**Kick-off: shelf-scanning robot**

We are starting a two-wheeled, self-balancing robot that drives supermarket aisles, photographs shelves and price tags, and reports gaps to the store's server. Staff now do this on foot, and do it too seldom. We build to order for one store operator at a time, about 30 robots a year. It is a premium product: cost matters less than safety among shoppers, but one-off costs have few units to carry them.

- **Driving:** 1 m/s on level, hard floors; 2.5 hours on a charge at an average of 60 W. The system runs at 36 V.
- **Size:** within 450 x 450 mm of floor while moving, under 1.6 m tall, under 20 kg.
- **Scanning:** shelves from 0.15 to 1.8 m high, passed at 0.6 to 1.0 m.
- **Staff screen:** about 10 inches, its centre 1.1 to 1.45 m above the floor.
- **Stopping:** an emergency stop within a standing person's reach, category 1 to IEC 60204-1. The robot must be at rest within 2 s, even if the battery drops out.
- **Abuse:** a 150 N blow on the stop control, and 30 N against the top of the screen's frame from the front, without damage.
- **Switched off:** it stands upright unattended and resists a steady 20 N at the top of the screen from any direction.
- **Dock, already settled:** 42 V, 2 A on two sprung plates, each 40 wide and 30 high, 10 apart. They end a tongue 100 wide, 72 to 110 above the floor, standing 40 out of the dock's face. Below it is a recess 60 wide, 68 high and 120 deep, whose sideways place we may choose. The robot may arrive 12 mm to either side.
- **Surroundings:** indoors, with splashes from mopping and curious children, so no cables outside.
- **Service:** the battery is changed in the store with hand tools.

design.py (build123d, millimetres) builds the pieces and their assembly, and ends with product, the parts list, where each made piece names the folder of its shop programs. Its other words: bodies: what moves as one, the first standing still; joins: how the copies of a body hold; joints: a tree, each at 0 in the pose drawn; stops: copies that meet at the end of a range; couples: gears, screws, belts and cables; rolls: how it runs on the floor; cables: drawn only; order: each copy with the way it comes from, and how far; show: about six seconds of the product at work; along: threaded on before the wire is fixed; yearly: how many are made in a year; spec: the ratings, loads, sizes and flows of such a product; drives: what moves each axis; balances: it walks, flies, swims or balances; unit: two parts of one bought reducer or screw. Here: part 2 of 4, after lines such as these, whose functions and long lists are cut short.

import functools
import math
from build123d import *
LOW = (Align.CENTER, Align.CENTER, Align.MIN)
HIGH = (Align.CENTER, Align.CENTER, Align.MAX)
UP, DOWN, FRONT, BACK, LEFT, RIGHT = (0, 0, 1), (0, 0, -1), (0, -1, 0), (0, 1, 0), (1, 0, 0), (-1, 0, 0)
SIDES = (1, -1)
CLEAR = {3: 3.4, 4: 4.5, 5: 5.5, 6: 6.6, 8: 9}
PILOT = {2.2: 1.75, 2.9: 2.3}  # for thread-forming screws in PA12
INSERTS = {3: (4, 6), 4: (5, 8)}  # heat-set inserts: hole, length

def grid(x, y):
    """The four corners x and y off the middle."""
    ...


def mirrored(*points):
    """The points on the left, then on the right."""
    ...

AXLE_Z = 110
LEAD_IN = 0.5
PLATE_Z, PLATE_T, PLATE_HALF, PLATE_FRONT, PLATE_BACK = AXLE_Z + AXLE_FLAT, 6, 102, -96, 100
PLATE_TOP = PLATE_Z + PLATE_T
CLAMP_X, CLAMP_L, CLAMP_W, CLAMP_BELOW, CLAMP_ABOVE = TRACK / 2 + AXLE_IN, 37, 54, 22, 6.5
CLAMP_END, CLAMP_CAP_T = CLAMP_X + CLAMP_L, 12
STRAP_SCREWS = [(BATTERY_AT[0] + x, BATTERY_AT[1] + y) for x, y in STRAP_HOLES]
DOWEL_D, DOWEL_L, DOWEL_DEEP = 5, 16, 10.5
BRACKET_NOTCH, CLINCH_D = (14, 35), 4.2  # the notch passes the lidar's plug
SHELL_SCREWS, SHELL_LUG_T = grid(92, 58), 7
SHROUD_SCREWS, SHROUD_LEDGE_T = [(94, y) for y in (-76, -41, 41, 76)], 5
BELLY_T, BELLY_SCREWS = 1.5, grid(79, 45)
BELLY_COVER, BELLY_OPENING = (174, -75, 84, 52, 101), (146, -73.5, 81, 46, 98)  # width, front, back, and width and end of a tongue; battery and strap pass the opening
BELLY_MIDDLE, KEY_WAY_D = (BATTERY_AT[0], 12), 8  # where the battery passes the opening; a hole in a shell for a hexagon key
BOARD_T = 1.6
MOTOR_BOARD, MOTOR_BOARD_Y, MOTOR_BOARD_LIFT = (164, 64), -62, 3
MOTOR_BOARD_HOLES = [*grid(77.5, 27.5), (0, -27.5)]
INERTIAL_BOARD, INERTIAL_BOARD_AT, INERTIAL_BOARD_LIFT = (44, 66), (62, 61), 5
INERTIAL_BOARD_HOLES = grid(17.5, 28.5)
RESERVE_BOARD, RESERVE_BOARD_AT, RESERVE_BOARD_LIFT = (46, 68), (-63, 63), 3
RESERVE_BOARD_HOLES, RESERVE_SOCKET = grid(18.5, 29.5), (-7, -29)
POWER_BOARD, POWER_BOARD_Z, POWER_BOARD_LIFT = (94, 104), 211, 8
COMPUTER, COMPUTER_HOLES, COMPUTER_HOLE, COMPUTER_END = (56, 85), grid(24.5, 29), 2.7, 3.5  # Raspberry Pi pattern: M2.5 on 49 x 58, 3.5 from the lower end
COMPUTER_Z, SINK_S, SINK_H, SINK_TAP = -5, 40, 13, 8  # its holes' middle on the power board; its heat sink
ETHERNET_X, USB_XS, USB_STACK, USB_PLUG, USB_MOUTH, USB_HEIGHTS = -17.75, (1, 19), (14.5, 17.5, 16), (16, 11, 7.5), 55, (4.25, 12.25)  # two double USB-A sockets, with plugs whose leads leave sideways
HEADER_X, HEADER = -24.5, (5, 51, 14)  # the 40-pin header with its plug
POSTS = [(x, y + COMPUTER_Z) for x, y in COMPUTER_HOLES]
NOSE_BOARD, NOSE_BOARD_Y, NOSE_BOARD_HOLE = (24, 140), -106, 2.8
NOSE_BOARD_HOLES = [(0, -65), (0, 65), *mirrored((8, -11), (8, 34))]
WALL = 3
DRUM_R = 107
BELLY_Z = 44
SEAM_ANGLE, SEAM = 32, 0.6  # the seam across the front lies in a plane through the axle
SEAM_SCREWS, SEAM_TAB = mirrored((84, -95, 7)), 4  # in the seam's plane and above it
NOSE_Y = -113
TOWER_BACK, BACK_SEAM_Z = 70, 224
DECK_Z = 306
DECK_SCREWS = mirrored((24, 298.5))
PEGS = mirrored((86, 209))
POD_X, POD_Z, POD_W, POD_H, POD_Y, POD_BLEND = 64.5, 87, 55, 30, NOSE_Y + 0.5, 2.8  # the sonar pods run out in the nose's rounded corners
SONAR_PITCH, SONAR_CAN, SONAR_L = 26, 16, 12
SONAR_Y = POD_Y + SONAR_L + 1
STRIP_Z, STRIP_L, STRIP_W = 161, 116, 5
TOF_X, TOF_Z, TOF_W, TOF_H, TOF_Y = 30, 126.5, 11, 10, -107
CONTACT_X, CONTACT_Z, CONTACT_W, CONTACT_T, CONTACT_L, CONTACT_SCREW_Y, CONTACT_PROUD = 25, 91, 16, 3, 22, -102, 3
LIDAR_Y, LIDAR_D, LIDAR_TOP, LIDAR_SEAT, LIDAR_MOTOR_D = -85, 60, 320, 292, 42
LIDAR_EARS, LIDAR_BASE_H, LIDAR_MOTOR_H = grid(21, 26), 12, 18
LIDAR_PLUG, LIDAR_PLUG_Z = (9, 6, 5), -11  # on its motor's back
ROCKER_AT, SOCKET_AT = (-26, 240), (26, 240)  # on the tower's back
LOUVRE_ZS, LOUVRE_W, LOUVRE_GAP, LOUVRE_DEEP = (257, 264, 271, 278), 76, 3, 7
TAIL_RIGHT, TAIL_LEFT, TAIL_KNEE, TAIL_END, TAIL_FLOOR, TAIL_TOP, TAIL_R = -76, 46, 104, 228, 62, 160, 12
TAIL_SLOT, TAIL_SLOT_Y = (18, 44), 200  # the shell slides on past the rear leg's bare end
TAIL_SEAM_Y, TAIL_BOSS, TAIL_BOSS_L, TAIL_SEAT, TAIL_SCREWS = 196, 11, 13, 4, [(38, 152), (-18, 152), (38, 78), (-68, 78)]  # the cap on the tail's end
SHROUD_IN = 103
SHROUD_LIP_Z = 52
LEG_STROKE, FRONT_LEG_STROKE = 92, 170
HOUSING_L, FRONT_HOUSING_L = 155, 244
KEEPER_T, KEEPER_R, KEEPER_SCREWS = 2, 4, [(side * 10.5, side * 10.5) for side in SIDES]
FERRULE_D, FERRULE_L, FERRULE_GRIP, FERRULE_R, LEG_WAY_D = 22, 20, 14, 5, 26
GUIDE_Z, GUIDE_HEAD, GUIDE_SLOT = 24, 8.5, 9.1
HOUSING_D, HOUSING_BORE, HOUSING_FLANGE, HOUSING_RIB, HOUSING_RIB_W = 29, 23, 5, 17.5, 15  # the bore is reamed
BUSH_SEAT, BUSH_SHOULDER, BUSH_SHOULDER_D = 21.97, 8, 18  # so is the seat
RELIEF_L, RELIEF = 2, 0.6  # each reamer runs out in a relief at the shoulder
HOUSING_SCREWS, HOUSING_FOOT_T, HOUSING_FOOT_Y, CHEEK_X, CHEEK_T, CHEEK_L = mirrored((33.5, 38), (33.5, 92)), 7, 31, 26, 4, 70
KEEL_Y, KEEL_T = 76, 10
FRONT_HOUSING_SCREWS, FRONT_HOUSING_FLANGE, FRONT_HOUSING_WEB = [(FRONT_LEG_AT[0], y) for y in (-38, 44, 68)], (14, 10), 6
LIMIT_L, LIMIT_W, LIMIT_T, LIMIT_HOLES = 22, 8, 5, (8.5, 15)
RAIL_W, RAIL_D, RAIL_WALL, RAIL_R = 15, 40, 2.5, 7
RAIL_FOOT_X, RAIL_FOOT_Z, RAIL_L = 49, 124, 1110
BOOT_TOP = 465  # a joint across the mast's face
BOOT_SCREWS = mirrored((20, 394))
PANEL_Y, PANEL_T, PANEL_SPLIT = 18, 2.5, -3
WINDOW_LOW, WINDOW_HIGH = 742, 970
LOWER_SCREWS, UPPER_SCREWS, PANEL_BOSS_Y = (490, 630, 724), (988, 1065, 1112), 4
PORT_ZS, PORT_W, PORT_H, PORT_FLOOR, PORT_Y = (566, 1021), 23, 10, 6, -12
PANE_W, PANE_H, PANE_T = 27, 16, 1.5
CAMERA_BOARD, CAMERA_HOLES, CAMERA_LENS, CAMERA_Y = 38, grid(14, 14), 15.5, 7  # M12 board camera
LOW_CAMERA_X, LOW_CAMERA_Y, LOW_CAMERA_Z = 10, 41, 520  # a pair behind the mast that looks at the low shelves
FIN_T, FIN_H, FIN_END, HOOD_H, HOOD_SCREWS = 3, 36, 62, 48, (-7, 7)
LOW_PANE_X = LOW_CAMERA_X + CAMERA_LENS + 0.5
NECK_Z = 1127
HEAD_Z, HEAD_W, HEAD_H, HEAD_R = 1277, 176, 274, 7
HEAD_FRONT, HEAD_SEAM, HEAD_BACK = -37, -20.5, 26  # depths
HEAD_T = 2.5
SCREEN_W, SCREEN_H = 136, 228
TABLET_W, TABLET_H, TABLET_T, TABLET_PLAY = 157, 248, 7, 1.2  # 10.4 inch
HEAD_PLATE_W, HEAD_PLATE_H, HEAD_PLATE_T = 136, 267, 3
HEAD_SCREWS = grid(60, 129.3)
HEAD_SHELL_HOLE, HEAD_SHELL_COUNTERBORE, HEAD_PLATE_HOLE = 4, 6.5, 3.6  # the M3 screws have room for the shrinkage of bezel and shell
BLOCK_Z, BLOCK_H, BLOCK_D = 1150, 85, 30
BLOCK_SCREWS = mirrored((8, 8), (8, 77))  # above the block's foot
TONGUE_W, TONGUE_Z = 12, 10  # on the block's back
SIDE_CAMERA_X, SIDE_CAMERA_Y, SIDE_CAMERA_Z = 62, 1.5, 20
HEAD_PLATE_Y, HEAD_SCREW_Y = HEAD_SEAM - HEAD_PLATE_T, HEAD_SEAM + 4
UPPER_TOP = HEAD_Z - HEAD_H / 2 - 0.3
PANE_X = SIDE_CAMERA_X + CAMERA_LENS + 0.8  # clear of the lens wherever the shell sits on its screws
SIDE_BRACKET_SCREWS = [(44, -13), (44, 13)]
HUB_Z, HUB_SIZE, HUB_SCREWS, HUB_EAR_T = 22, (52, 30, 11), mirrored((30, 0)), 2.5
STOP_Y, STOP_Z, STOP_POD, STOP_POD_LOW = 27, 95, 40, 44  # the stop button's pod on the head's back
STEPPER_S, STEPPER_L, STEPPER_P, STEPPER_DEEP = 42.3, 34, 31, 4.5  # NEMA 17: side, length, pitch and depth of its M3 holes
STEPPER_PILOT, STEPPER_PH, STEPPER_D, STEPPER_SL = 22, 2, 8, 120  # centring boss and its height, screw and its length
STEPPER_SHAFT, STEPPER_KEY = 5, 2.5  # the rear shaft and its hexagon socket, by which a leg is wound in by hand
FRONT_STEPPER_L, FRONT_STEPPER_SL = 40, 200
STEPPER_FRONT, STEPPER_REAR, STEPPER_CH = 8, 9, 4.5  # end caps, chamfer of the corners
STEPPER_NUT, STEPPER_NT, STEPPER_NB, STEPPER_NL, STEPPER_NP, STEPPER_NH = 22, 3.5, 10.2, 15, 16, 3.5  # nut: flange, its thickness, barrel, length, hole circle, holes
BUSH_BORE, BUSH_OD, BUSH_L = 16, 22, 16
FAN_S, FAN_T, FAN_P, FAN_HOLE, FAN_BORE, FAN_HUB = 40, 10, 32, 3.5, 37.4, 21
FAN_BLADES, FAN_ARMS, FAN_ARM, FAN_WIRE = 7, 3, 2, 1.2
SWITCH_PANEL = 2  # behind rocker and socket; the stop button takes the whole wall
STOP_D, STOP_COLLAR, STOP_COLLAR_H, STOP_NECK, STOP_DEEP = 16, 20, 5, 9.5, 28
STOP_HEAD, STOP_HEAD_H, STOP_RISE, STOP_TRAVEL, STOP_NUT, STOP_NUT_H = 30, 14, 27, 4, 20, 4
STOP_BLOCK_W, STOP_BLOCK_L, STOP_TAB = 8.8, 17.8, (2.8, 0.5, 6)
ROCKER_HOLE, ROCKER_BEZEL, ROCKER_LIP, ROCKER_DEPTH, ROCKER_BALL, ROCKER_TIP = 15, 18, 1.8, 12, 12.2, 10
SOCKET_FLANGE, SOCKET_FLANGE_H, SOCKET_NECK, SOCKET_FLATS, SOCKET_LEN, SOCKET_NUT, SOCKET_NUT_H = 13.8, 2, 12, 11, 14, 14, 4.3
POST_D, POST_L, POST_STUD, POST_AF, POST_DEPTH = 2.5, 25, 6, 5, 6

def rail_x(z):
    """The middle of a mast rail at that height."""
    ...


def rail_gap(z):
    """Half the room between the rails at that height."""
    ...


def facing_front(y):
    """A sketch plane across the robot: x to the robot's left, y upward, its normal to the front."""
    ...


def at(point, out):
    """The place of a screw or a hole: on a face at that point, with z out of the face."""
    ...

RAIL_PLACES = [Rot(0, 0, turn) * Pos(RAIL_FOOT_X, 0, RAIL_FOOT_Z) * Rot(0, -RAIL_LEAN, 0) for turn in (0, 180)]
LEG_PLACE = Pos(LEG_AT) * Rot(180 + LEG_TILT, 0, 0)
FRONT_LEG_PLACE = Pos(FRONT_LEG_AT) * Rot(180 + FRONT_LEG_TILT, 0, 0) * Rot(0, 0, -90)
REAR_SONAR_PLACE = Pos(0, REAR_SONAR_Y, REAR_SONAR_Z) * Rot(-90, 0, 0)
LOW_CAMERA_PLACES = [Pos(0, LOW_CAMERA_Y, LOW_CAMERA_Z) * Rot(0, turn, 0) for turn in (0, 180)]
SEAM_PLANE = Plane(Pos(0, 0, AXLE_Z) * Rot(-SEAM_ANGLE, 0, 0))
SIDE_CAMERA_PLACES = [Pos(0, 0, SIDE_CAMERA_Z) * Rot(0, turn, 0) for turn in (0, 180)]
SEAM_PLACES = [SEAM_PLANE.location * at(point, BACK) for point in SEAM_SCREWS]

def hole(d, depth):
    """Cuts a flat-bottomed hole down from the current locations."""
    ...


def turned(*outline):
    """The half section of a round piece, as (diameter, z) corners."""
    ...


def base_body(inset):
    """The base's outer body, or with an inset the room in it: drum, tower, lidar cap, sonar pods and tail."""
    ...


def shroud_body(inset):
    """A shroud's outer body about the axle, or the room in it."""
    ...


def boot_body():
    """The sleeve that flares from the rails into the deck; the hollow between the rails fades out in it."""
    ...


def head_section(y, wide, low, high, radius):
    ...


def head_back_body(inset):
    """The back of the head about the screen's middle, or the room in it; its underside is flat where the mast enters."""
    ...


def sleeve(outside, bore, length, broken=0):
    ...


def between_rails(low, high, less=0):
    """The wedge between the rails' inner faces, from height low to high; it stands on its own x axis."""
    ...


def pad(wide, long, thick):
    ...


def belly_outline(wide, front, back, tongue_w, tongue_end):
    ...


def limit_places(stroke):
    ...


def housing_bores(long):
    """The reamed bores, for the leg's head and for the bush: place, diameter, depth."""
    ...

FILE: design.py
def leg_housing(mount, long, stroke):
    """The motor's flange and the leg's tube on a mount. The bush is pressed in from the mouth onto a shoulder, and a keeper shuts it in."""
    seat = long - BUSH_L
    with BuildPart() as housing:
        add(mount)
        with BuildSketch():
            RectangleRounded(STEPPER_S, STEPPER_S, 5)
        extrude(amount=HOUSING_FLANGE)
        Cylinder(HOUSING_D / 2, long, align=LOW)
        Box(HOUSING_RIB_W, HOUSING_RIB, long, align=(Align.CENTER, Align.MAX, Align.MIN))
        with BuildSketch(Plane.XY.offset(seat)):
            RectangleRounded(HOUSING_D, HOUSING_D, KEEPER_R)
        extrude(amount=BUSH_L)
        Cylinder(BUSH_SHOULDER_D / 2, long, align=LOW, mode=Mode.SUBTRACT)
        for place, d, depth in housing_bores(long):
            with Locations(place):
                hole(d, depth)
                Cone(d / 2, d / 2 + LEAD_IN, LEAD_IN, align=HIGH, mode=Mode.SUBTRACT)
                with Locations((0, 0, RELIEF_L - depth)):
                    hole(d + RELIEF, RELIEF_L)
        with Locations(*[(x, y, long) for x, y in KEEPER_SCREWS]):
            hole(PILOT[2.9], 9)
        with BuildSketch(Plane.XZ):  # the guide screw's slot, whose ends stop the leg
            with Locations((0, GUIDE_Z + stroke / 2)):
                SlotOverall(stroke + GUIDE_HEAD, GUIDE_SLOT, rotation=90)
        extrude(amount=HOUSING_RIB, mode=Mode.SUBTRACT)
        with Locations((0, -HOUSING_RIB, GUIDE_Z + stroke - 5)):  # a bridge keeps the slot shut where the parked leg's head bears
            Box(HOUSING_RIB_W, 4, 16, align=(Align.CENTER, Align.MAX, Align.MAX))
        with Locations(*[(x, y, HOUSING_FLANGE) for x, y in grid(STEPPER_P / 2, STEPPER_P / 2)]):
            hole(CLEAR[3], HOUSING_FLANGE)
        with Locations(*[place * Pos(0, y, 0) for place in limit_places(stroke) for y in LIMIT_HOLES]):
            hole(PILOT[2.2], 6.5)
    return housing.part


def beside_leg(place, y, z):
    """A point of a leg, seen from the robot's side."""
    point = (place * Pos(0, y, z)).position
    return point.Y, point.Z


def make_leg_housing():
    """It stands on the chassis plate on two cheeks, and a keel ties its mouth down."""
    keel = [beside_leg(LEG_PLACE, HOUSING_D / 2 - 2, z) for z in (HOUSING_L - 4, HOUSING_FLANGE)]
    corners = [beside_leg(LEG_PLACE, y, z) for y, z in ((8, CHEEK_L), (-8, CHEEK_L), (-8, HOUSING_FLANGE), (8, HOUSING_FLANGE))]
    with BuildPart() as mount:
        with BuildSketch(*[Plane.YZ.offset(side * CHEEK_X) for side in SIDES]):
            Polygon((HOUSING_FOOT_Y, PLATE_TOP), (PLATE_BACK, PLATE_TOP), *corners, (HOUSING_FOOT_Y, PLATE_TOP + HOUSING_FOOT_T), align=None)
        extrude(amount=CHEEK_T / 2, both=True)
        with Locations(LEG_PLACE * Pos(0, 0, HOUSING_FLANGE)):
            Box(2 * CHEEK_X, 16, CHEEK_L - HOUSING_FLANGE, align=LOW)
        with BuildSketch(Plane.YZ):
            Polygon((KEEL_Y, PLATE_TOP), (PLATE_BACK, PLATE_TOP), *keel, align=None)
        extrude(amount=KEEL_T / 2, both=True)
        with Locations((0, KEEL_Y, PLATE_TOP)):
            Box(2 * CHEEK_X, PLATE_BACK - KEEL_Y, 2 * HOUSING_FOOT_T, align=(Align.CENTER, Align.MIN, Align.MIN))
        with Locations(*mirrored((CHEEK_X + 6.5, HOUSING_FOOT_Y, PLATE_TOP))):
            Box(13, PLATE_BACK - HOUSING_FOOT_Y, HOUSING_FOOT_T, align=(Align.CENTER, Align.MIN, Align.MIN))
        with Locations(*[(x, y, PLATE_TOP + HOUSING_FOOT_T) for x, y in HOUSING_SCREWS]):
            hole(CLEAR[4], HOUSING_FOOT_T)
    return leg_housing(LEG_PLACE.inverse() * mount.part, HOUSING_L, LEG_STROKE)


def make_front_leg_housing():
    """It hangs under the chassis plate on a web."""
    (x, first), (_, last), (wide, thick) = FRONT_HOUSING_SCREWS[0], FRONT_HOUSING_SCREWS[-1], FRONT_HOUSING_FLANGE
    with BuildPart() as mount:
        with BuildSketch(Plane.YZ.offset(x)):
            Polygon((first - 8, PLATE_Z), beside_leg(FRONT_LEG_PLACE, 0, FRONT_HOUSING_L - 10), beside_leg(FRONT_LEG_PLACE, 0, 60), (PLATE_BACK - 10, PLATE_Z), align=None)
        extrude(amount=FRONT_HOUSING_WEB / 2, both=True)
        with Locations((x, (first + last) / 2, PLATE_Z)):
            Box(wide, last - first + 16, thick, align=HIGH)
        with Locations(*[(x, y, PLATE_Z) for x, y in FRONT_HOUSING_SCREWS]):
            hole(INSERTS[4][0], INSERTS[4][1] + 1)
    return leg_housing(FRONT_LEG_PLACE.inverse() * mount.part, FRONT_HOUSING_L, FRONT_LEG_STROKE)


def make_limit_switch():
    """It senses the guide screw's head under its origin."""
    with BuildPart() as switch:
        with Locations((0, -3.5, 0)):
            Box(LIMIT_W, LIMIT_L, LIMIT_T, align=(Align.CENTER, Align.MIN, Align.MIN))
        with Locations(*[(0, y, LIMIT_T) for y in LIMIT_HOLES]):
            hole(2.4, LIMIT_T)
    return switch.part


# ---- Base shells


@functools.cache
def base_shell():
    """The hollow base with the lugs, bosses and openings that its front and back share."""
    with BuildPart() as inside:
        for side, end in grid(1, 1):  # lugs under the chassis plate, with a gusset
            with BuildSketch(Plane.YZ.offset(side * 98.5)):
                Polygon((end * 52, PLATE_Z), (end * 106, PLATE_Z), (end * 106, 82), (end * 52, PLATE_Z - SHELL_LUG_T), align=None)
            extrude(amount=1.5, both=True)
            with Locations((side * 93, end * 79, PLATE_Z)):
                Box(14, 54, SHELL_LUG_T, align=HIGH)
        with Locations(*[(x, y, BELLY_Z + 1) for x, y in BELLY_SCREWS]):
            Cylinder(5.5, 10.5, align=LOW)
        with Locations(*[(x, 0, z + 2) for x, z in PEGS]):
            Box(10, 14, 13)
        with BuildSketch(facing_front(-15)):
            with Locations(*[(x, z + 5) for x, z in DECK_SCREWS]):
                SlotCenterToCenter(10, 9.6, rotation=90)
        extrude(amount=-TOWER_BACK - 14)
        with Locations(*[SEAM_PLANE.location * Pos(x, y, 2) for x, y, _ in SEAM_SCREWS]):
            Box(12, 11, 22, align=(Align.CENTER, Align.MAX, Align.CENTER))
        with Locations((0, TOWER_BACK, LOUVRE_ZS[0] - 4)):  # the wall is thicker at the louvres
            Box(LOUVRE_W + 6, LOUVRE_DEEP, LOUVRE_ZS[-1] - LOUVRE_ZS[0] + LOUVRE_DEEP + 9, align=(Align.CENTER, Align.MAX, Align.MIN))
        with Locations(*[REAR_SONAR_PLACE * Pos(side * SONAR_PITCH / 2, 0) for side in SIDES]):
            Cylinder(SONAR_CAN / 2 + 1.8, SONAR_L, align=LOW)
        with Locations(*[(x, TAIL_END, z) for x, z in TAIL_SCREWS]):
            Box(TAIL_BOSS, TAIL_END - TAIL_SEAM_Y + TAIL_BOSS_L, TAIL_BOSS, align=(Align.CENTER, Align.MAX, Align.CENTER))
    with BuildPart() as room:
        add(base_body(WALL))
        add(inside.part, mode=Mode.SUBTRACT)
    with BuildPart() as shell:
        add(base_body(0))
        add(room.part, mode=Mode.SUBTRACT)
        with BuildSketch(Plane.XY.offset(BELLY_Z - 1)):
            add(belly_outline(*BELLY_OPENING))
            with Locations(*SHELL_SCREWS):
                Circle(4.5)
        extrude(amount=WALL + 4, mode=Mode.SUBTRACT)
        with Locations(*[at((x, y, BELLY_Z), DOWN) for x, y in BELLY_SCREWS]):
            hole(INSERTS[4][0], INSERTS[4][1] + 1.5)
        with Locations(*[(x, y, PLATE_Z) for x, y in SHELL_SCREWS]):
            hole(CLEAR[4], SHELL_LUG_T)
        with BuildSketch(Plane.XY.offset(DECK_Z)):  # the ways of the rails and the mast's cables
            with Locations(*mirrored((rail_x(DECK_Z), 0))):
                RectangleRounded(RAIL_W + 1, RAIL_D + 1, RAIL_R)
            RectangleRounded(30, 26, 6)
        extrude(amount=-WALL - 0.5, mode=Mode.SUBTRACT)
    return shell.part


@functools.cache
def front_shell():
    """Nose and apron before they are parted at the seam."""
    cans = mirrored(*[(POD_X + side * SONAR_PITCH / 2, POD_Z) for side in SIDES])
    with BuildPart() as front:
        add(base_shell())
        split(bisect_by=Plane.XZ)
        with BuildSketch(facing_front(SONAR_Y)):
            with Locations(*cans):
                Circle(SONAR_CAN / 2 + 1.8)
        extrude(amount=SONAR_Y - POD_Y - 2)
        with BuildSketch(facing_front(TOF_Y)):
            with Locations(*mirrored((TOF_X, TOF_Z))):
                Rectangle(TOF_W + 6, TOF_H + 6)
        extrude(amount=4)
        with BuildSketch(facing_front(NOSE_BOARD_Y)):
            with Locations(*[(x, STRIP_Z + z) for x, z in NOSE_BOARD_HOLES]):
                Circle(3)
        extrude(amount=5)
        with Locations(*mirrored((CONTACT_X, -104.5, CONTACT_Z - CONTACT_T / 2))):  # shelves for the charge contacts
            Box(CONTACT_W, 13, 9, align=HIGH)
        with Locations(*mirrored((CONTACT_X, CONTACT_SCREW_Y, CONTACT_Z - CONTACT_T / 2))):
            hole(PILOT[2.9], 7.5)
        with BuildSketch(facing_front(NOSE_Y - 1)):
            with Locations(*cans):
                Circle(SONAR_CAN / 2 + 0.3)
            with Locations((0, STRIP_Z)):
                SlotOverall(STRIP_L, STRIP_W, rotation=90)
            with Locations(*mirrored((TOF_X, TOF_Z))):
                RectangleRounded(TOF_W, TOF_H, 2)
            with Locations(*mirrored((CONTACT_X, CONTACT_Z + 0.4))):
                Rectangle(CONTACT_W + 0.6, CONTACT_T + 0.8)
        extrude(amount=NOSE_Y - SONAR_Y - 1.5, mode=Mode.SUBTRACT)
        with Locations(*[(0, NOSE_Y + WALL, STRIP_Z + z) for z in (1 - STRIP_L / 2, 0, STRIP_L / 2 - 1)]):  # bridges on which the diffuser is bonded
            Box(STRIP_W + 6, 1.2, 4, align=(Align.CENTER, Align.MIN, Align.CENTER))
        with Locations(*[at((x, NOSE_BOARD_Y, STRIP_Z + z), BACK) for x, z in NOSE_BOARD_HOLES]):
            hole(PILOT[2.2], 5.5)
    return front.part


def make_nose():
    with BuildPart() as nose:
        add(front_shell())
        split(bisect_by=SEAM_PLANE.offset(SEAM))
        with Locations(*SEAM_PLACES):
            hole(INSERTS[3][0], INSERTS[3][1] + 1.5)
        with BuildSketch(Plane.XY.offset(DECK_Z)):  # the lidar's well, with room for its ears
            with Locations((0, LIDAR_Y)):
                Circle(LIDAR_D / 2 + 1.2)
                with Locations(*LIDAR_EARS):
                    Circle(5.4)
        extrude(amount=LIDAR_SEAT - DECK_Z - 0.5, mode=Mode.SUBTRACT)
        with Locations(*[(x, LIDAR_Y + y - 7, DECK_Z) for x, y in LIDAR_EARS if y < 0]):
            Box(9, 14, 7, align=HIGH, mode=Mode.SUBTRACT)
        with Locations(*[at((x, 0, z), BACK) for x, z in DECK_SCREWS]):
            hole(INSERTS[3][0], INSERTS[3][1] + 3)
        with Locations(*[at((x, 0, z), BACK) for x, z in PEGS]):
            Cone(2, 1.7, 4, align=LOW)
    return nose.part


def make_apron():
    with BuildPart() as apron:
        add(front_shell())
        split(bisect_by=SEAM_PLANE, keep=Keep.BOTTOM)
        with Locations(*[SEAM_PLANE.location * Pos(x, y, 2) for x, y, _ in SEAM_SCREWS]):  # tabs behind the nose's bosses
            Box(12, SEAM_TAB, 22, align=(Align.CENTER, Align.MIN, Align.CENTER))
        with Locations(*[place * Pos(0, 0, SEAM_TAB) for place in SEAM_PLACES]):
            hole(CLEAR[3], SEAM_TAB)
        with Locations(FRONT_LEG_PLACE * Pos(0, 0, FRONT_HOUSING_L)):  # the front leg's way, under the arch
            Cylinder(LEG_WAY_D / 2, 50, align=LOW, mode=Mode.SUBTRACT)
        with Locations(*[at((x, y, BELLY_Z), DOWN) for x, y in STRAP_SCREWS if y < 0]):  # the ways to the battery strap's front screws
            hole(KEY_WAY_D, 25)
    return apron.part


@functools.cache
def back_shell():
    """Rear shell, tail cap and tower back before they are parted."""
    with BuildPart() as shell:
        add(base_shell())
        split(bisect_by=Plane.XZ, keep=Keep.BOTTOM)
        with Locations(*[at((x, 0, z), FRONT) for x, z in PEGS]):
            hole(4.8, 5)
        with Locations(FRONT_LEG_PLACE * Pos(0, 0, -FRONT_STEPPER_L)):  # the way to the front leg's hand release
            hole(KEY_WAY_D, 20)
        with BuildSketch(Plane.XY.offset(BELLY_Z)):
            with Locations((0, TAIL_SLOT_Y)):
                RectangleRounded(*TAIL_SLOT, 6)
        extrude(amount=TAIL_FLOOR + 2 * WALL - BELLY_Z, mode=Mode.SUBTRACT)
        with Locations(*[at((x, TOWER_BACK, z), BACK) for x, z in DECK_SCREWS]):
            CounterBoreHole(CLEAR[3] / 2, 3.1, TOWER_BACK - 6, TOWER_BACK)
        with Locations(*[at((x, TOWER_BACK - SWITCH_PANEL, z), BACK) for x, z in (ROCKER_AT, SOCKET_AT)]):
            hole(21, 2)
        for (x, z), d in ((ROCKER_AT, ROCKER_HOLE + 0.1), (SOCKET_AT, SOCKET_NECK + 0.5)):
            with Locations(at((x, TOWER_BACK, z), BACK)):
                hole(d, WALL)
        with Locations(*[Pos(0, TOWER_BACK, z) * Rot(-45, 0, 0) for z in LOUVRE_ZS]):  # the cooling air's outlet; the louvres fall outward and shed a splash
            Box(LOUVRE_W, 4 * LOUVRE_DEEP, LOUVRE_GAP, mode=Mode.SUBTRACT)
        with Locations(*[REAR_SONAR_PLACE * Pos(side * SONAR_PITCH / 2, 0) for side in SIDES]):
            Cylinder(SONAR_CAN / 2 + 0.3, SONAR_L + 2, align=LOW, mode=Mode.SUBTRACT)
        with Locations(LEG_PLACE * Pos(0, 0, HOUSING_L)):
            Cylinder(LEG_WAY_D / 2, 60, align=LOW, mode=Mode.SUBTRACT)
    return shell.part


def make_rear_shell():
    with BuildPart() as shell:
        add(back_shell())
        split(bisect_by=Plane.XY.offset(BACK_SEAM_Z), keep=Keep.BOTTOM)
        split(bisect_by=facing_front(TAIL_SEAM_Y))
        with Locations(*[at((x, TAIL_SEAM_Y, z), BACK) for x, z in TAIL_SCREWS]):
            hole(PILOT[2.9], TAIL_BOSS_L - 2)
    return shell.part


def make_tail_cap():
    with BuildPart() as cap:
        add(back_shell())
        split(bisect_by=facing_front(TAIL_SEAM_Y), keep=Keep.BOTTOM)
        with Locations(*[at((x, TAIL_END, z), BACK) for x, z in TAIL_SCREWS]):
            CounterBoreHole(CLEAR[3] / 2, 3.2, TAIL_END - TAIL_SEAM_Y - TAIL_SEAT)
    return cap.part


def make_tower_back():
    with BuildPart() as cover:
        add(back_shell())
        split(bisect_by=Plane.XY.offset(BACK_SEAM_Z + 0.3))
    return cover.part

def make_shroud():
    """About the axle. It is lowered over the wheel, and its ledges are screwed to the chassis plate."""
    top = PLATE_TOP - AXLE_Z
    with BuildPart() as spigot:  # the base shells sit on this ring
        with BuildSketch(Plane.YZ.offset(SHROUD_IN)):
            Circle(DRUM_R - WALL - 0.5)
            Circle(DRUM_R - 2 * WALL, mode=Mode.SUBTRACT)
        extrude(amount=-3.5)
        split(bisect_by=Plane.XY.offset(top + 2))
    with BuildPart() as shroud:
        add(shroud_body(0))
        add(shroud_body(WALL), mode=Mode.SUBTRACT)
        split(bisect_by=Plane.XY.offset(SHROUD_LIP_Z - AXLE_Z))
        with Locations((SHROUD_IN, 0, top + CLAMP_CAP_T + 10)):
            Box(10, CLAMP_W + 2, 120, align=HIGH, mode=Mode.SUBTRACT)
        add(spigot.part)
        for end in SIDES:
            with Locations((SHROUD_IN, end * 58.5, top)):
                Box(16, 51, SHROUD_LEDGE_T, align=(Align.MAX, Align.CENTER, Align.MIN))
            with BuildSketch(facing_front(end * 58.5)):
                Polygon((SHROUD_IN - 16, top + SHROUD_LEDGE_T), (SHROUD_IN, top + SHROUD_LEDGE_T), (SHROUD_IN, top + 50), align=None)
            extrude(amount=1.5, both=True)
        with Locations(*[(x, y, top + SHROUD_LEDGE_T) for x, y in SHROUD_SCREWS]):
            hole(CLEAR[4], SHROUD_LEDGE_T)
    return shroud.part


def make_diffuser():
    with BuildPart() as strip:
        with BuildSketch():
            SlotOverall(STRIP_L - 0.6, STRIP_W - 0.5, rotation=90)
        extrude(amount=WALL)
    return strip.part


def contact_blank():
    """About its screw. Its tip stands proud of nose and sonar pods, and is the first to meet the dock's sprung plate; the robot then parks there, upright."""
    # The dock is a product of its own. Its two plates, 40 wide, 30 high and 10 apart, lie at the contacts' height and give 8 under 2 N each
    # They end a tongue, 100 wide and from 72 to 110 high, which stands 40 out of the dock's face and enters between the shrouds
    # Under the tongue a tunnel, 60 wide, 68 high and 120 deep behind that face, lies in line with the front leg and covers it. The robot may stand 12 to either side
    with BuildSketch() as blank:
        with Locations((0, NOSE_Y - CONTACT_PROUD - CONTACT_SCREW_Y + CONTACT_L / 2)):
            RectangleRounded(CONTACT_W, CONTACT_L, 1)
        Circle(CLEAR[3] / 2, mode=Mode.SUBTRACT)
    return blank.sketch


def make_charge_contact():
    with BuildPart() as contact:
        extrude(contact_blank(), CONTACT_T)
    return contact.part


def make_sonar():
    """HC-SR04: the board's front lies on z = 0."""
    with BuildPart() as sonar:
        Box(45, 20, BOARD_T, align=HIGH)
        with Locations(*mirrored((SONAR_PITCH / 2, 0))):
            Cylinder(SONAR_CAN / 2, SONAR_L, align=LOW)
            with Locations((0, 0, SONAR_L)):
                hole(SONAR_CAN - 2.5, 1)
        with Locations((0, -5, -BOARD_T)):
            Box(12, 5, 6, align=HIGH)
    return sonar.part


def make_range_sensor():
    with BuildPart() as sensor:
        Box(TOF_W + 6, TOF_H + 4, BOARD_T, align=HIGH)
        with BuildSketch():
            RectangleRounded(TOF_W - 0.8, TOF_H - 0.8, 2)
        extrude(amount=5)
        with Locations((0, 4, -BOARD_T)):
            Box(9, 6, 4, align=HIGH)
    return sensor.part


def make_lidar_base():
    with BuildPart() as base:
        Cylinder(LIDAR_D / 2, LIDAR_BASE_H, align=LOW)
        Cylinder(LIDAR_MOTOR_D / 2, LIDAR_MOTOR_H, align=HIGH)
        with Locations((0, LIDAR_MOTOR_D / 2 - 1, LIDAR_PLUG_Z)):
            Box(*LIDAR_PLUG, align=(Align.CENTER, Align.MIN, Align.CENTER))
        with Locations(*LIDAR_EARS):
            Cylinder(4.3, LIDAR_BASE_H, align=LOW)
            with Locations((0, 0, LIDAR_BASE_H)):
                CounterBoreHole(CLEAR[3] / 2, 2.9, 3)
        with Locations((0, 0, LIDAR_BASE_H)):
            hole(20.1, 8)
    return base.part


def make_lidar_head():
    top = LIDAR_TOP - LIDAR_SEAT
    with BuildPart() as head:
        revolve(turned((0, LIDAR_BASE_H - 8), (20, LIDAR_BASE_H - 8), (20, LIDAR_BASE_H + 0.5), (LIDAR_D, LIDAR_BASE_H + 0.5), (LIDAR_D - 1, top), (0, top)), Axis.Z)
        fillet(head.faces().sort_by(Axis.Z)[-1].edges(), 2)
        with Locations(*[at((x, LIDAR_D / 2, top - 7), BACK) for x in (-11, 11)]):  # laser and receiver
            hole(8, 6)
    return head.part


# ---- Mast covers


@functools.cache
def rail_room():
    """The two rails as solid bars, which the covers close round."""
    with BuildPart() as bars:
        with BuildSketch(*[Plane(place) for place in RAIL_PLACES]):
            RectangleRounded(RAIL_W, RAIL_D, RAIL_R)
        extrude(amount=RAIL_L)
    return bars.part


@functools.cache
def boot_shell():
    with BuildPart() as room:
        for z, deep in ((DECK_Z - 1, 24), (322, 22), (398, 19.5), (BOOT_TOP + 1, PANEL_Y - PANEL_T)):
            with BuildSketch(Plane.XY.offset(z)):
                Rectangle(2 * (rail_gap(z) - PANEL_T), 2 * deep)
        loft(ruled=True)
        with Locations(*[(x, 0, z) for x, z in BOOT_SCREWS]):
            Cylinder(4.6, 60, rotation=(90, 0, 0), mode=Mode.SUBTRACT)
    with BuildPart() as shell:
        add(boot_body())
        add([room.part, rail_room()], mode=Mode.SUBTRACT)
    return shell.part


def make_boot_front():
    with BuildPart() as boot:
        add(boot_shell())
        split(bisect_by=Plane.XZ)
        with Locations(*[at((x, -24, z), FRONT) for x, z in BOOT_SCREWS]):
            CounterBoreHole(1.6, 3, 20)
    return boot.part


def make_boot_back():
    with BuildPart() as boot:
        add(boot_shell())
        split(bisect_by=Plane.XZ, keep=Keep.BOTTOM)
        with Locations(*[at((x, 0, z), FRONT) for x, z in BOOT_SCREWS]):
            hole(PILOT[2.9], 12)
    return boot.part


def panel_outline(low, high, inset):
    """A panel pair seen from the side: closed toward the window, where its back slopes away, and open at its other end."""
    edge, far, way = (high - inset, low - bool(inset), -1) if high == WINDOW_LOW else (low + inset, high + bool(inset), 1)
    y = PANEL_Y - inset
    with BuildSketch(Plane.YZ) as outline:
        Polygon((-y, far), (y, far), (y, edge + way * 11), (PANEL_SPLIT, edge), (-y, edge), align=None)
        if not inset:
            fillet([v for v in outline.vertices() if abs(v.X) == y and abs(v.Y - far) > 1], 2)
    return outline.sketch


@functools.cache
def panel_shell(low, high):
    """Front and rear panel between two heights, as one hollow body that bears on the rails' round edges."""
    with BuildPart() as room:
        extrude(panel_outline(low, high, PANEL_T), 60, both=True)
        with BuildSketch(Plane.XZ):
            with Locations((0, low - 2)):
                add(between_rails(low - 2, high + 2, PANEL_T))
        extrude(amount=PANEL_Y, both=True, mode=Mode.INTERSECT)
        with Locations((0, 0, (low + high) / 2 + (-10 if high == WINDOW_LOW else 10))):
            Box(120, 22, high - low - 2)
    with BuildPart() as shell:
        extrude(panel_outline(low, high, 0), 60, both=True)
        with BuildSketch(Plane.XZ):
            with Locations((0, low)):
                add(between_rails(low, high, -RAIL_W / 2))
        extrude(amount=PANEL_Y + 1, both=True, mode=Mode.INTERSECT)
        if high > NECK_Z:  # the collar under the head
            with BuildSketch(Plane.XY.offset(NECK_Z)):
                RectangleRounded(2 * rail_x(NECK_Z) + RAIL_W + 2.6, RAIL_D + 2.6, RAIL_R + 1.3)
            extrude(amount=high - NECK_Z)
            with Locations((0, 0, NECK_Z - 1)):
                Box(2 * rail_gap(NECK_Z) - 2 * PANEL_T - 2, 2 * (PANEL_Y - PANEL_T), 20, align=LOW, mode=Mode.SUBTRACT)
        with BuildPart(mode=Mode.SUBTRACT):
            add(room.part)
            split(bisect_by=Plane.XY.offset(min(high + 1, NECK_Z)), keep=Keep.BOTTOM)
        add(rail_room(), mode=Mode.SUBTRACT)
    return shell.part


def front_panel(low, high, port, screws):
    with BuildPart() as panel:
        add(panel_shell(low, high))
        split(bisect_by=facing_front(PANEL_SPLIT))
        with Locations((0, -PANEL_Y + 1, port - 2)):
            Box(PANE_W + 3, PANEL_Y - 1 + PORT_Y + 1.5, PANE_H + 8, align=(Align.CENTER, Align.MIN, Align.CENTER))
        for y, d, pilot, depth, points in ((CAMERA_Y, 5, PILOT[2.2], 7, [(x, port + z) for x, z in CAMERA_HOLES]), (PANEL_BOSS_Y, 7, PILOT[2.9], 12, [(0, z) for z in screws])):
            with Locations(*[at((x, y, z), BACK) for x, z in points]):
                Cylinder(d / 2, y + PANEL_Y - 1, align=HIGH)
                hole(pilot, depth)
        with BuildSketch(Plane.YZ):  # the camera's port, with a sloping floor
            top, floor = port + PORT_H / 2, port - PORT_H / 2
            Polygon((-PANEL_Y, top), (-PANEL_Y, floor - PORT_FLOOR), (PORT_Y, floor), (PORT_Y + 2, floor), (PORT_Y + 2, top), align=None)
        extrude(amount=PORT_W / 2, both=True, mode=Mode.SUBTRACT)
    return panel.part


def rear_panel(low, high, screws):
    with BuildPart() as panel:
        add(panel_shell(low, high))
        split(bisect_by=facing_front(PANEL_SPLIT + 0.2), keep=Keep.BOTTOM)
        with Locations(*[at((0, PANEL_BOSS_Y, z), BACK) for z in screws]):
            Cylinder(4.5, PANEL_Y - PANEL_BOSS_Y - 1, align=LOW)
        with Locations(*[at((0, PANEL_Y, z), BACK) for z in screws]):
            CounterBoreHole(1.6, 3, PANEL_Y - PANEL_BOSS_Y - 3, PANEL_Y - PANEL_BOSS_Y)
    return panel.part


def make_lower_panel():
    return front_panel(BOOT_TOP, WINDOW_LOW, PORT_ZS[0], LOWER_SCREWS)


def make_lower_back():
    boss = LOW_CAMERA_X - BOARD_T
    with BuildPart() as panel:
        add(rear_panel(BOOT_TOP, WINDOW_LOW, LOWER_SCREWS))
        with Locations((0, PANEL_Y, LOW_CAMERA_Z)):  # the way for the low cameras' plugs, and the fin that carries them
            Box(24, PANEL_T, 12, align=(Align.CENTER, Align.MAX, Align.CENTER), mode=Mode.SUBTRACT)
            Box(FIN_T, FIN_END - PANEL_Y, FIN_H, align=(Align.CENTER, Align.MIN, Align.CENTER))
        with Locations(*[place * at((boss, y, z), LEFT) for place in LOW_CAMERA_PLACES for y, z in CAMERA_HOLES]):
            Cylinder(2.6, boss, align=HIGH)
            hole(PILOT[2.2], 7)
        with Locations(*[at((0, FIN_END, LOW_CAMERA_Z + z), BACK) for z in HOOD_SCREWS]):
            Cylinder(3.2, 11, align=HIGH)
            hole(PILOT[2.9], 8.5)
    return panel.part


def make_camera_hood():
    """It closes over the low cameras from behind."""
    wide, deep = 2 * (LOW_PANE_X + PANE_T), FIN_END - PANEL_Y
    with BuildPart() as hood:
        with Locations((0, PANEL_Y, LOW_CAMERA_Z)):
            Box(wide + 2 * PANEL_T, deep + PANEL_T, HOOD_H, align=(Align.CENTER, Align.MIN, Align.CENTER))
            fillet([edge for edge in hood.edges() if edge.center().Y > PANEL_Y + 1], 4)
            Box(wide, deep, HOOD_H - 2 * PANEL_T, align=(Align.CENTER, Align.MIN, Align.CENTER), mode=Mode.SUBTRACT)
        with Locations(*[place * at((wide / 2, 0, 0), LEFT) for place in LOW_CAMERA_PLACES]):
            Cone(6.5, 9.5, PANEL_T, align=LOW, mode=Mode.SUBTRACT)
        with Locations(*[at((0, FIN_END + PANEL_T, LOW_CAMERA_Z + z), BACK) for z in HOOD_SCREWS]):
            hole(CLEAR[3], PANEL_T)
    return hood.part


def make_upper_panel():
    return front_panel(WINDOW_HIGH, UPPER_TOP, PORT_ZS[1], UPPER_SCREWS)


def make_upper_back():
    block = HEAD_SEAM + BLOCK_D
    with BuildPart() as panel:
        add(rear_panel(WINDOW_HIGH, UPPER_TOP, UPPER_SCREWS))
        with Locations((0, PANEL_Y, NECK_Z)):  # the tongue by which the pair hangs on the head block
            Box(TONGUE_W, PANEL_T, BLOCK_Z + TONGUE_Z - NECK_Z, align=(Align.CENTER, Align.MAX, Align.MIN))
        with Locations(at((0, PANEL_Y, BLOCK_Z + TONGUE_Z), BACK)):
            Cylinder(TONGUE_W / 2 + 0.5, PANEL_Y - block, align=HIGH)
            hole(CLEAR[4] + 0.5, PANEL_Y - block)
    return panel.part


def make_camera_window():
    return pad(PANE_W, PANE_H, PANE_T)


def make_camera():
    """The board's front lies on z = 0 and the lens looks along z."""
    with BuildPart() as camera:
        Box(CAMERA_BOARD, CAMERA_BOARD, BOARD_T, align=HIGH)
        Box(17, 17, 6, align=LOW)
        Cylinder(7, CAMERA_LENS, align=LOW)
        with Locations((0, 0, CAMERA_LENS)):
            hole(7, 0.8)
        with Locations((0, 0, -BOARD_T)):
            Box(9, 9, 4.4, align=HIGH)
        with Locations(*CAMERA_HOLES):
            hole(2.4, BOARD_T)
    return camera.part


# ---- Head, about the screen's middle


def make_bezel():
    inner = HEAD_FRONT + HEAD_T
    with BuildPart() as bezel:
        extrude(head_section(HEAD_SEAM, HEAD_W, -HEAD_H / 2, HEAD_H / 2, HEAD_R), HEAD_SEAM - HEAD_FRONT)
        fillet(bezel.faces().sort_by(Axis.Y)[0].edges(), 3)
        extrude(head_section(HEAD_SEAM, HEAD_W - 2 * HEAD_T, HEAD_T - HEAD_H / 2, HEAD_H / 2 - HEAD_T, HEAD_R - HEAD_T), HEAD_SEAM - inner, mode=Mode.SUBTRACT)
        with BuildSketch(facing_front(inner)):
            RectangleRounded(SCREEN_W, SCREEN_H, 2)
        extrude(amount=HEAD_T, mode=Mode.SUBTRACT)
        chamfer(bezel.faces().sort_by(Axis.Y)[0].inner_wires()[0].edges(), 0.8)
        with BuildSketch(facing_front(inner)):  # ribs that centre the tablet
            with Locations(*grid(HEAD_W / 2 - 5, 80), *grid(30, HEAD_H / 2 - 7)):
                Rectangle(8, 2.5)
                Rectangle(2.5, 12)
            Rectangle(TABLET_W + TABLET_PLAY, TABLET_H + TABLET_PLAY, mode=Mode.SUBTRACT)
        extrude(amount=-TABLET_T)
        with Locations(*[at((x, HEAD_PLATE_Y, z), BACK) for x, z in HEAD_SCREWS]):
            Box(10, 10, HEAD_PLATE_Y - inner, align=HIGH)
            hole(INSERTS[3][0], INSERTS[3][1] + 2)
        with Locations((0, inner, 0)):
            Box(TABLET_W + TABLET_PLAY, 20, TABLET_H + TABLET_PLAY, align=(Align.CENTER, Align.MIN, Align.CENTER), mode=Mode.SUBTRACT)
    return bezel.part


def make_head_shell():
    with BuildPart() as room:
        add(head_back_body(HEAD_T))
        with Locations(*[(x, 0, z) for x, z in HEAD_SCREWS]):
            Box(10, 60, 11.6, mode=Mode.SUBTRACT)
        with Locations(*[place * Pos(PANE_X + PANE_T, SIDE_CAMERA_Y, 0) for place in SIDE_CAMERA_PLACES]):  # seats for the side windows
            Box(10, PANE_W + 2, PANE_W + 2, align=(Align.MIN, Align.CENTER, Align.CENTER), mode=Mode.SUBTRACT)
    with BuildPart() as shell:
        add(head_back_body(0))
        add(room.part, mode=Mode.SUBTRACT)
        with Locations(*[(side * (HEAD_W / 2 - HEAD_T - 1.2), HEAD_SEAM, 0) for side in SIDES]):  # lips that enter the bezel
            Box(1.6, 6, 220)
        with Locations(*[(side * (HEAD_W / 2 - HEAD_T), HEAD_SEAM + 2, 0) for side in SIDES]):
            Box(2, 2, 220)
        with Locations(*[place * at((PANE_X + PANE_T, SIDE_CAMERA_Y, 0), LEFT) for place in SIDE_CAMERA_PLACES]):
            Cone(5.5, 15.5, 10, align=LOW, mode=Mode.SUBTRACT)
            Cylinder(6.5, 3, mode=Mode.SUBTRACT)
        with Locations(*[place * Pos(PANE_X + PANE_T, SIDE_CAMERA_Y, 0) for place in SIDE_CAMERA_PLACES]):
            Box(3, PANE_H + 1, PANE_W + 1, align=(Align.MAX, Align.CENTER, Align.CENTER), mode=Mode.SUBTRACT)
        with Locations(*[at((x, HEAD_BACK, z), BACK) for x, z in HEAD_SCREWS]):
            CounterBoreHole(HEAD_SHELL_HOLE / 2, HEAD_SHELL_COUNTERBORE / 2, HEAD_BACK - HEAD_SCREW_Y)
        with BuildSketch(Plane.XY.offset(-HEAD_H / 2)):  # the mast's way in
            with Locations((0, -10)):
                RectangleRounded(2 * rail_x(UPPER_TOP) + RAIL_W + 1, RAIL_D + 21, RAIL_R)
        extrude(amount=HEAD_T + 1, mode=Mode.SUBTRACT)
        with Locations((0, STOP_Y, STOP_Z)):
            hole(STOP_D + 0.5, HEAD_T)
        with BuildSketch(facing_front(HEAD_BACK)):  # vents
            with Locations((0, 20)), GridLocations(0, 8, 1, 6):
                SlotOverall(70, 2.5)
        extrude(amount=HEAD_T, mode=Mode.SUBTRACT)
    return shell.part


def head_plate_blank():
    with BuildSketch() as blank:
        RectangleRounded(HEAD_PLATE_W, HEAD_PLATE_H, 4)
        with Locations((0, 83)):
            RectangleRounded(84, 76, 10, mode=Mode.SUBTRACT)
        with Locations(*mirrored((35, -65))):
            RectangleRounded(24, 100, 10, mode=Mode.SUBTRACT)
        with Locations(*HEAD_SCREWS):
            Circle(HEAD_PLATE_HOLE / 2, mode=Mode.SUBTRACT)
        with Locations(*mirrored(*[(x, SIDE_CAMERA_Z + z) for x, z in SIDE_BRACKET_SCREWS])):
            Circle(CLEAR[3] / 2, mode=Mode.SUBTRACT)
        with Locations(*[(x, BLOCK_Z - HEAD_Z + z) for x, z in BLOCK_SCREWS]):
            Circle(CLEAR[4] / 2, mode=Mode.SUBTRACT)
    return blank.sketch


def make_head_plate():
    with BuildPart() as plate:
        extrude(head_plate_blank(), HEAD_PLATE_T)
        with Locations(*[(x, HUB_Z + z) for x, z in HUB_SCREWS]):
            Hole(CLINCH_D / 2)
    return plate.part


def make_camera_bracket():
    wall = SIDE_CAMERA_X - BOARD_T - 7
    with BuildPart() as bracket:
        with Locations((wall, HEAD_SEAM, 0)):
            Box(3, 41, 36, align=(Align.MAX, Align.MIN, Align.CENTER))
            with Locations(*[(0, 0, z) for _, z in SIDE_BRACKET_SCREWS]):
                Box(14, 10, 10, align=(Align.MAX, Align.MIN, Align.CENTER))
        with Locations(at((wall, SIDE_CAMERA_Y, 0), LEFT)):
            hole(15, 3)
            with Locations(*[(x, y, 7) for x, y in CAMERA_HOLES]):
                Cylinder(2.6, 7, align=HIGH)
                hole(PILOT[2.2], 7)
        with Locations(*[at((x, HEAD_SEAM, z), FRONT) for x, z in SIDE_BRACKET_SCREWS]):
            hole(PILOT[2.9], 8.5)
    return bracket.part


def make_tablet():
    """Its glass lies on z = 0; the flat plug of its lead lies on its back."""
    with BuildPart() as tablet:
        with BuildSketch():
            RectangleRounded(TABLET_W, TABLET_H, 8)
        extrude(amount=-TABLET_T)
        with Locations((0, 108, -TABLET_T)):
            Box(12, 20, 5, align=HIGH)
    return tablet.part


def make_usb_hub():
    with BuildPart() as hub:
        Box(*HUB_SIZE, align=LOW)
        fillet(hub.edges().filter_by(Axis.Z), 3)
        with BuildSketch():
            SlotCenterToCenter(2 * HUB_SCREWS[0][0], 8)
            with Locations(*HUB_SCREWS):
                Circle(CLEAR[3] / 2, mode=Mode.SUBTRACT)
        extrude(amount=HUB_EAR_T)
    return hub.part


# ---- Boards


def board(size, holes, d=3.2):
    with BuildPart() as bare:
        with BuildSketch():
            RectangleRounded(*size, 2)
            with Locations(*holes):
                Circle(d / 2, mode=Mode.SUBTRACT)
        extrude(amount=BOARD_T)
    return bare.part


def make_motor_board():
    return board(MOTOR_BOARD, MOTOR_BOARD_HOLES)


def make_inertial_board():
    return board(INERTIAL_BOARD, INERTIAL_BOARD_HOLES)


def make_reserve_board():
    return board(RESERVE_BOARD, RESERVE_BOARD_HOLES)


def make_power_board():
    return board(POWER_BOARD, POSTS, COMPUTER_HOLE)


def make_nose_board():
    return board(NOSE_BOARD, NOSE_BOARD_HOLES, NOSE_BOARD_HOLE)


def make_computer():
    """About the middle of its holes: board, finned heat sink with the fan's threads, the header, and network and USB sockets with their angled plugs at the top."""
    middle = COMPUTER[1] / 2 - COMPUTER_HOLES[0][1] - COMPUTER_END
    under_top = (Align.CENTER, Align.MAX, Align.MIN)
    with BuildPart() as computer:
        with Locations((0, middle)):
            add(board(COMPUTER, [(x, y - middle) for x, y in COMPUTER_HOLES], COMPUTER_HOLE))
        with Locations((0, 0, BOARD_T)):
            Box(SINK_S, SINK_S, 3, align=LOW)
            with GridLocations(4.75, 0, 9, 1):
                Box(1.5, SINK_S, SINK_H, align=LOW)
            with Locations(*[(x, y, SINK_H) for x, y in grid(FAN_P / 2, FAN_P / 2)]):
                Cylinder(3.5, SINK_H, align=HIGH)
                hole(3, SINK_TAP)
            with Locations((HEADER_X, 0)):
                Box(*HEADER, align=LOW)
            with Locations((ETHERNET_X, USB_MOUTH)):
                Box(16, 21, 13.5, align=under_top)
            with Locations(*[(x, USB_MOUTH) for x in USB_XS]):
                Box(*USB_STACK, align=under_top)
                with Locations(*[(0, 0, z) for z in USB_HEIGHTS]):
                    Box(*USB_PLUG, align=(Align.CENTER, Align.MIN, Align.CENTER))
    return computer.part


# ---- Standard parts

HEADS = {  # diameter and height of the head, size of the key
    ("ISO4762", 2.5): (4.5, 2.5, 2), ("ISO4762", 3): (5.5, 3, 2.5), ("ISO4762", 4): (7, 4, 3), ("ISO4762", 5): (8.5, 5, 4), ("ISO4762", 8): (13, 8, 6),
    ("ISO7380", 3): (5.7, 1.65, 2), ("ISO7380", 4): (7.6, 2.2, 2.5), ("ISO7380", 5): (9.5, 2.75, 3),
    ("ISO10642", 4): (8.96, 2.48, 2.5), ("ISO10642", 6): (13.44, 3.72, 4),
    ("TAPPING", 2.2): (4.2, 1.8, 1.5), ("TAPPING", 2.9): (5.5, 2.4, 2),
}


@functools.cache
def make_screw(standard, d, length):
    across, high, key = HEADS[standard, d]
    head = {"ISO4762": [(d, 0), (across, 0), (across, high), (0, high)], "ISO10642": [(d, -high), (across, 0), (0, 0)]}.get(standard, [(d, 0), (across, 0), (across, high / 3), (0.6 * across, high), (0, high)])
    tip = [(0.2 * d, -length), (d, 0.8 * d - length)] if standard == "TAPPING" else [(0.8 * d, -length), (d, 0.1 * d - length)]
    with BuildPart() as screw:
        revolve(turned((0, -length), *tip, *head), Axis.Z)
        with BuildSketch(Plane.XY.offset(head[-1][1])):
            RegularPolygon(key / 2, 6, major_radius=False)
        extrude(amount=-0.55 * high, mode=Mode.SUBTRACT)
    return screw.part


def make_insert(thread):
    with BuildPart() as insert:
        Cylinder(INSERTS[thread][0] / 2, INSERTS[thread][1], align=HIGH)
        Hole(thread / 2)
    return insert.part


def make_dowel():
    with BuildPart() as dowel:
        Cylinder(DOWEL_D / 2, DOWEL_L, align=LOW)
        chamfer(dowel.edges().filter_by(GeomType.CIRCLE), 0.5)
    return dowel.part


def make_clinch_standoff():
    return sleeve(CLINCH_D, POST_D, POWER_BOARD_LIFT)


def make_clinch_nut():
    with BuildPart() as nut:
        revolve(turned((3, -0.9), (CLINCH_D, -0.9), (CLINCH_D, 0), (6.3, 0), (6.3, 1.5), (3, 1.5)), Axis.Z)
    return nut.part


def make_spacer(length):
    return sleeve(6, 3.2, length)


# ---- Bought units


def make_stepper_caps(long):
    with BuildPart() as caps:
        with Locations((0, 0, -STEPPER_FRONT / 2)):
            Box(STEPPER_S, STEPPER_S, STEPPER_FRONT)
        with Locations((0, 0, STEPPER_REAR / 2 - long)):
            Box(STEPPER_S, STEPPER_S, STEPPER_REAR)
        chamfer(caps.edges().filter_by(Axis.Z), STEPPER_CH)
        with Locations((0, 0, STEPPER_PH / 2)):
            Cylinder(STEPPER_PILOT / 2, STEPPER_PH)
        with Locations((0, 0, STEPPER_PH)):
            Hole(STEPPER_D / 2 + 0.1, STEPPER_PH + STEPPER_FRONT - 1)
        hole(STEPPER_SHAFT + 0.4, long)
        with Locations(*[(x, y, 0) for x, y in grid(STEPPER_P / 2, STEPPER_P / 2)]):
            Hole(3 / 2, STEPPER_DEEP)
        with Locations(*[(x, y, -long + 0.6) for x, y in grid(STEPPER_P / 2, STEPPER_P / 2)]):
            Cylinder((STEPPER_S - STEPPER_P) / 4, 1.2, mode=Mode.SUBTRACT)  # the case screws' heads lie in these
        with Locations((0, -STEPPER_S / 2, STEPPER_REAR * 0.6 - long)):
            Box(16, 12, 5, mode=Mode.SUBTRACT)  # socket for the leads' plug
        with Locations(*[Location((2 * k - 5, -STEPPER_S / 2 + 3.5, STEPPER_REAR * 0.6 - long), (90, 0, 0)) for k in range(6)]):
            Cylinder(0.3, 5.5)  # its six pins
    return caps.part


def make_stepper_stator(long):
    with BuildPart() as stator:
        with Locations((0, 0, (STEPPER_REAR - long - STEPPER_FRONT) / 2)):
            Box(STEPPER_S, STEPPER_S, long - STEPPER_FRONT - STEPPER_REAR)
        chamfer(stator.edges().filter_by(Axis.Z), STEPPER_CH)
        hole(STEPPER_SHAFT + 0.4, long)
    return stator.part


def make_stepper_screw(long, motor_long):
    low = 1.2 - STEPPER_FRONT
    with BuildPart() as screw:
        with Locations((0, 0, (long + low) / 2)):
            Cylinder(STEPPER_D / 2, long - low)
        chamfer(screw.edges().group_by(Axis.Z)[-1], 0.8)
        Cylinder(STEPPER_SHAFT / 2, motor_long, align=HIGH)
        with BuildSketch(Plane.XY.offset(-motor_long)):
            RegularPolygon(STEPPER_KEY / 2, 6, major_radius=False)
        extrude(amount=4, mode=Mode.SUBTRACT)
    return screw.part


def nut_middle(screw_long):
    return (screw_long + STEPPER_PH) / 2


def make_stepper_nut(screw_long):
    mid = nut_middle(screw_long)
    with BuildPart() as nut:
        with Locations((0, 0, mid)):
            Cylinder(STEPPER_NB / 2, STEPPER_NL)
        with Locations((0, 0, mid + STEPPER_NL / 2 - 1.5 - STEPPER_NT / 2)):
            Cylinder(STEPPER_NUT / 2, STEPPER_NT)
            with PolarLocations(STEPPER_NP / 2, 4):
                Cylinder(STEPPER_NH / 2, STEPPER_NT, mode=Mode.SUBTRACT)
        with Locations((0, 0, mid)):
            Cylinder(STEPPER_D / 2 + 0.05, STEPPER_NL, mode=Mode.SUBTRACT)
    return nut.part


def make_bush():
    return sleeve(BUSH_OD, BUSH_BORE, BUSH_L, 0.4)


def make_fan_frame():
    with BuildPart() as frame:
        with BuildSketch():
            RectangleRounded(FAN_S, FAN_S, (FAN_S - FAN_P) * 0.42)
        extrude(amount=FAN_T)
        Hole(FAN_BORE / 2)
        with Locations((0, 0, FAN_ARM / 2)):
            Cylinder(FAN_HUB / 2, FAN_ARM)  # motor's base, with the circuit board inside
        reach = (FAN_BORE + 1 - FAN_HUB) / 2 + 1
        for k in range(FAN_ARMS):
            with Locations(Location((0, 0, 0), (0, 0, 360 / FAN_ARMS * k - 90)) * Location((FAN_HUB / 2 - 1 + reach / 2, 0, FAN_ARM / 2))):
                Box(reach, 2 * FAN_WIRE + 1.4, FAN_ARM)
        with Locations(*[(x, y, FAN_T / 2) for x, y in grid(FAN_P / 2, FAN_P / 2)]):
            Cylinder(FAN_HOLE / 2, FAN_T, mode=Mode.SUBTRACT)
        with Locations((0, -FAN_HUB / 2 + 1 - FAN_S / 2, FAN_WIRE / 2)):
            Box(2 * FAN_WIRE + 0.1, FAN_S, FAN_WIRE + 0.1, mode=Mode.SUBTRACT)  # the leads' channel, out through the flange
    return frame.part


def make_fan_rotor():
    low, high = FAN_ARM + 0.4, FAN_T - 0.5
    tall, tip = high - low - 0.8, FAN_BORE / 2 - 0.012 * FAN_S - 0.1
    with BuildPart() as blade:
        for r, lean in ((FAN_HUB / 2 - 0.6, 48), (tip + 2, 28)):
            c, s = math.cos(math.radians(lean)), math.sin(math.radians(lean))
            half = tall / s / 2 * 0.94
            with BuildSketch(Plane((r, 0, (low + high) / 2), (0, c, s), (1, 0, 0))):
                with BuildLine():
                    ThreePointArc((-half, 0), (0, half * 0.14 + 0.5 + FAN_S / 150), (half, 0))
                    ThreePointArc((half, 0), (0, half * 0.14), (-half, 0))
                make_face()
        loft()
        with Locations((0, 0, (low + high) / 2)):
            Cylinder(tip, high - low, mode=Mode.INTERSECT)
    with BuildPart() as rotor:
        with Locations((0, 0, (low + high) / 2)):
            Cylinder(FAN_HUB / 2, high - low)
        fillet(rotor.edges().group_by(Axis.Z)[-1], FAN_HUB * 0.04)
        for k in range(FAN_BLADES):
            add(blade.part.rotate(Axis.Z, 360 / FAN_BLADES * k))
    return rotor.part


def make_stop_body():
    with BuildPart() as body:
        Cylinder(STOP_COLLAR / 2, STOP_COLLAR_H, align=LOW)
        fillet(body.edges().group_by(Axis.Z)[-1], 1.2)
        Cylinder(STOP_D / 2, STOP_NECK, align=HIGH)
        with Locations((0, 0, STOP_COLLAR_H)):
            Cylinder(0.41 * STOP_D + 0.15, 2 * STOP_TRAVEL + 2, mode=Mode.SUBTRACT)  # the head's stem slides here
    return body.part


def make_stop_head():
    with BuildPart() as head:
        with Locations((0, 0, STOP_RISE - STOP_HEAD_H / 2)):
            Cylinder(STOP_HEAD / 2, STOP_HEAD_H)
        fillet(head.edges().group_by(Axis.Z)[-1], 0.5 * STOP_HEAD_H)
        fillet(head.edges().group_by(Axis.Z)[0], 1.5)
        with Locations((0, 0, STOP_COLLAR_H - 0.8)):
            Cylinder(0.41 * STOP_D, STOP_RISE - STOP_COLLAR_H - 2, align=LOW)
        with BuildSketch(Plane.XY.offset(STOP_RISE)):  # arrows that show the way to turn
            for a in (0, 120, 240):
                SlotArc(CenterArc((0, 0), 0.19 * STOP_HEAD, a, 60), 0.035 * STOP_HEAD)
                with Locations(Rot(0, 0, a) * Pos(0.19 * STOP_HEAD, 0) * Rot(0, 0, 30)):
                    RegularPolygon(0.07 * STOP_HEAD, 3)
        extrude(amount=-0.7, mode=Mode.SUBTRACT)
    return head.part


def make_stop_nut():
    with BuildPart() as nut:
        with Locations((0, 0, -SWITCH_PANEL - STOP_NUT_H / 2)):
            Cylinder(STOP_NUT / 2, STOP_NUT_H)
            with PolarLocations(STOP_NUT / 2, 12):
                Cylinder(0.05 * STOP_NUT, STOP_NUT_H, mode=Mode.SUBTRACT)
            Cylinder(STOP_D / 2, STOP_NUT_H, mode=Mode.SUBTRACT)
    return nut.part


def make_stop_contacts():
    top = -STOP_NECK
    with BuildPart() as contacts:
        with Locations((0, 0, top - 3)):
            Box(STOP_COLLAR, STOP_COLLAR, 6)  # coupling on the body's end
        fillet(contacts.edges().filter_by(Axis.Z), 2)
        with Locations((0, 0, (top - 6 - STOP_DEEP) / 2)):
            with GridLocations(STOP_BLOCK_W, 0, 2, 1):
                Box(STOP_BLOCK_W - 0.3, STOP_BLOCK_L, STOP_DEEP + top - 6)
        with Locations((0, 0, -STOP_DEEP)), GridLocations(STOP_BLOCK_W, STOP_BLOCK_L - 4.5, 2, 2):
            Box(*STOP_TAB, align=HIGH)
    return contacts.part
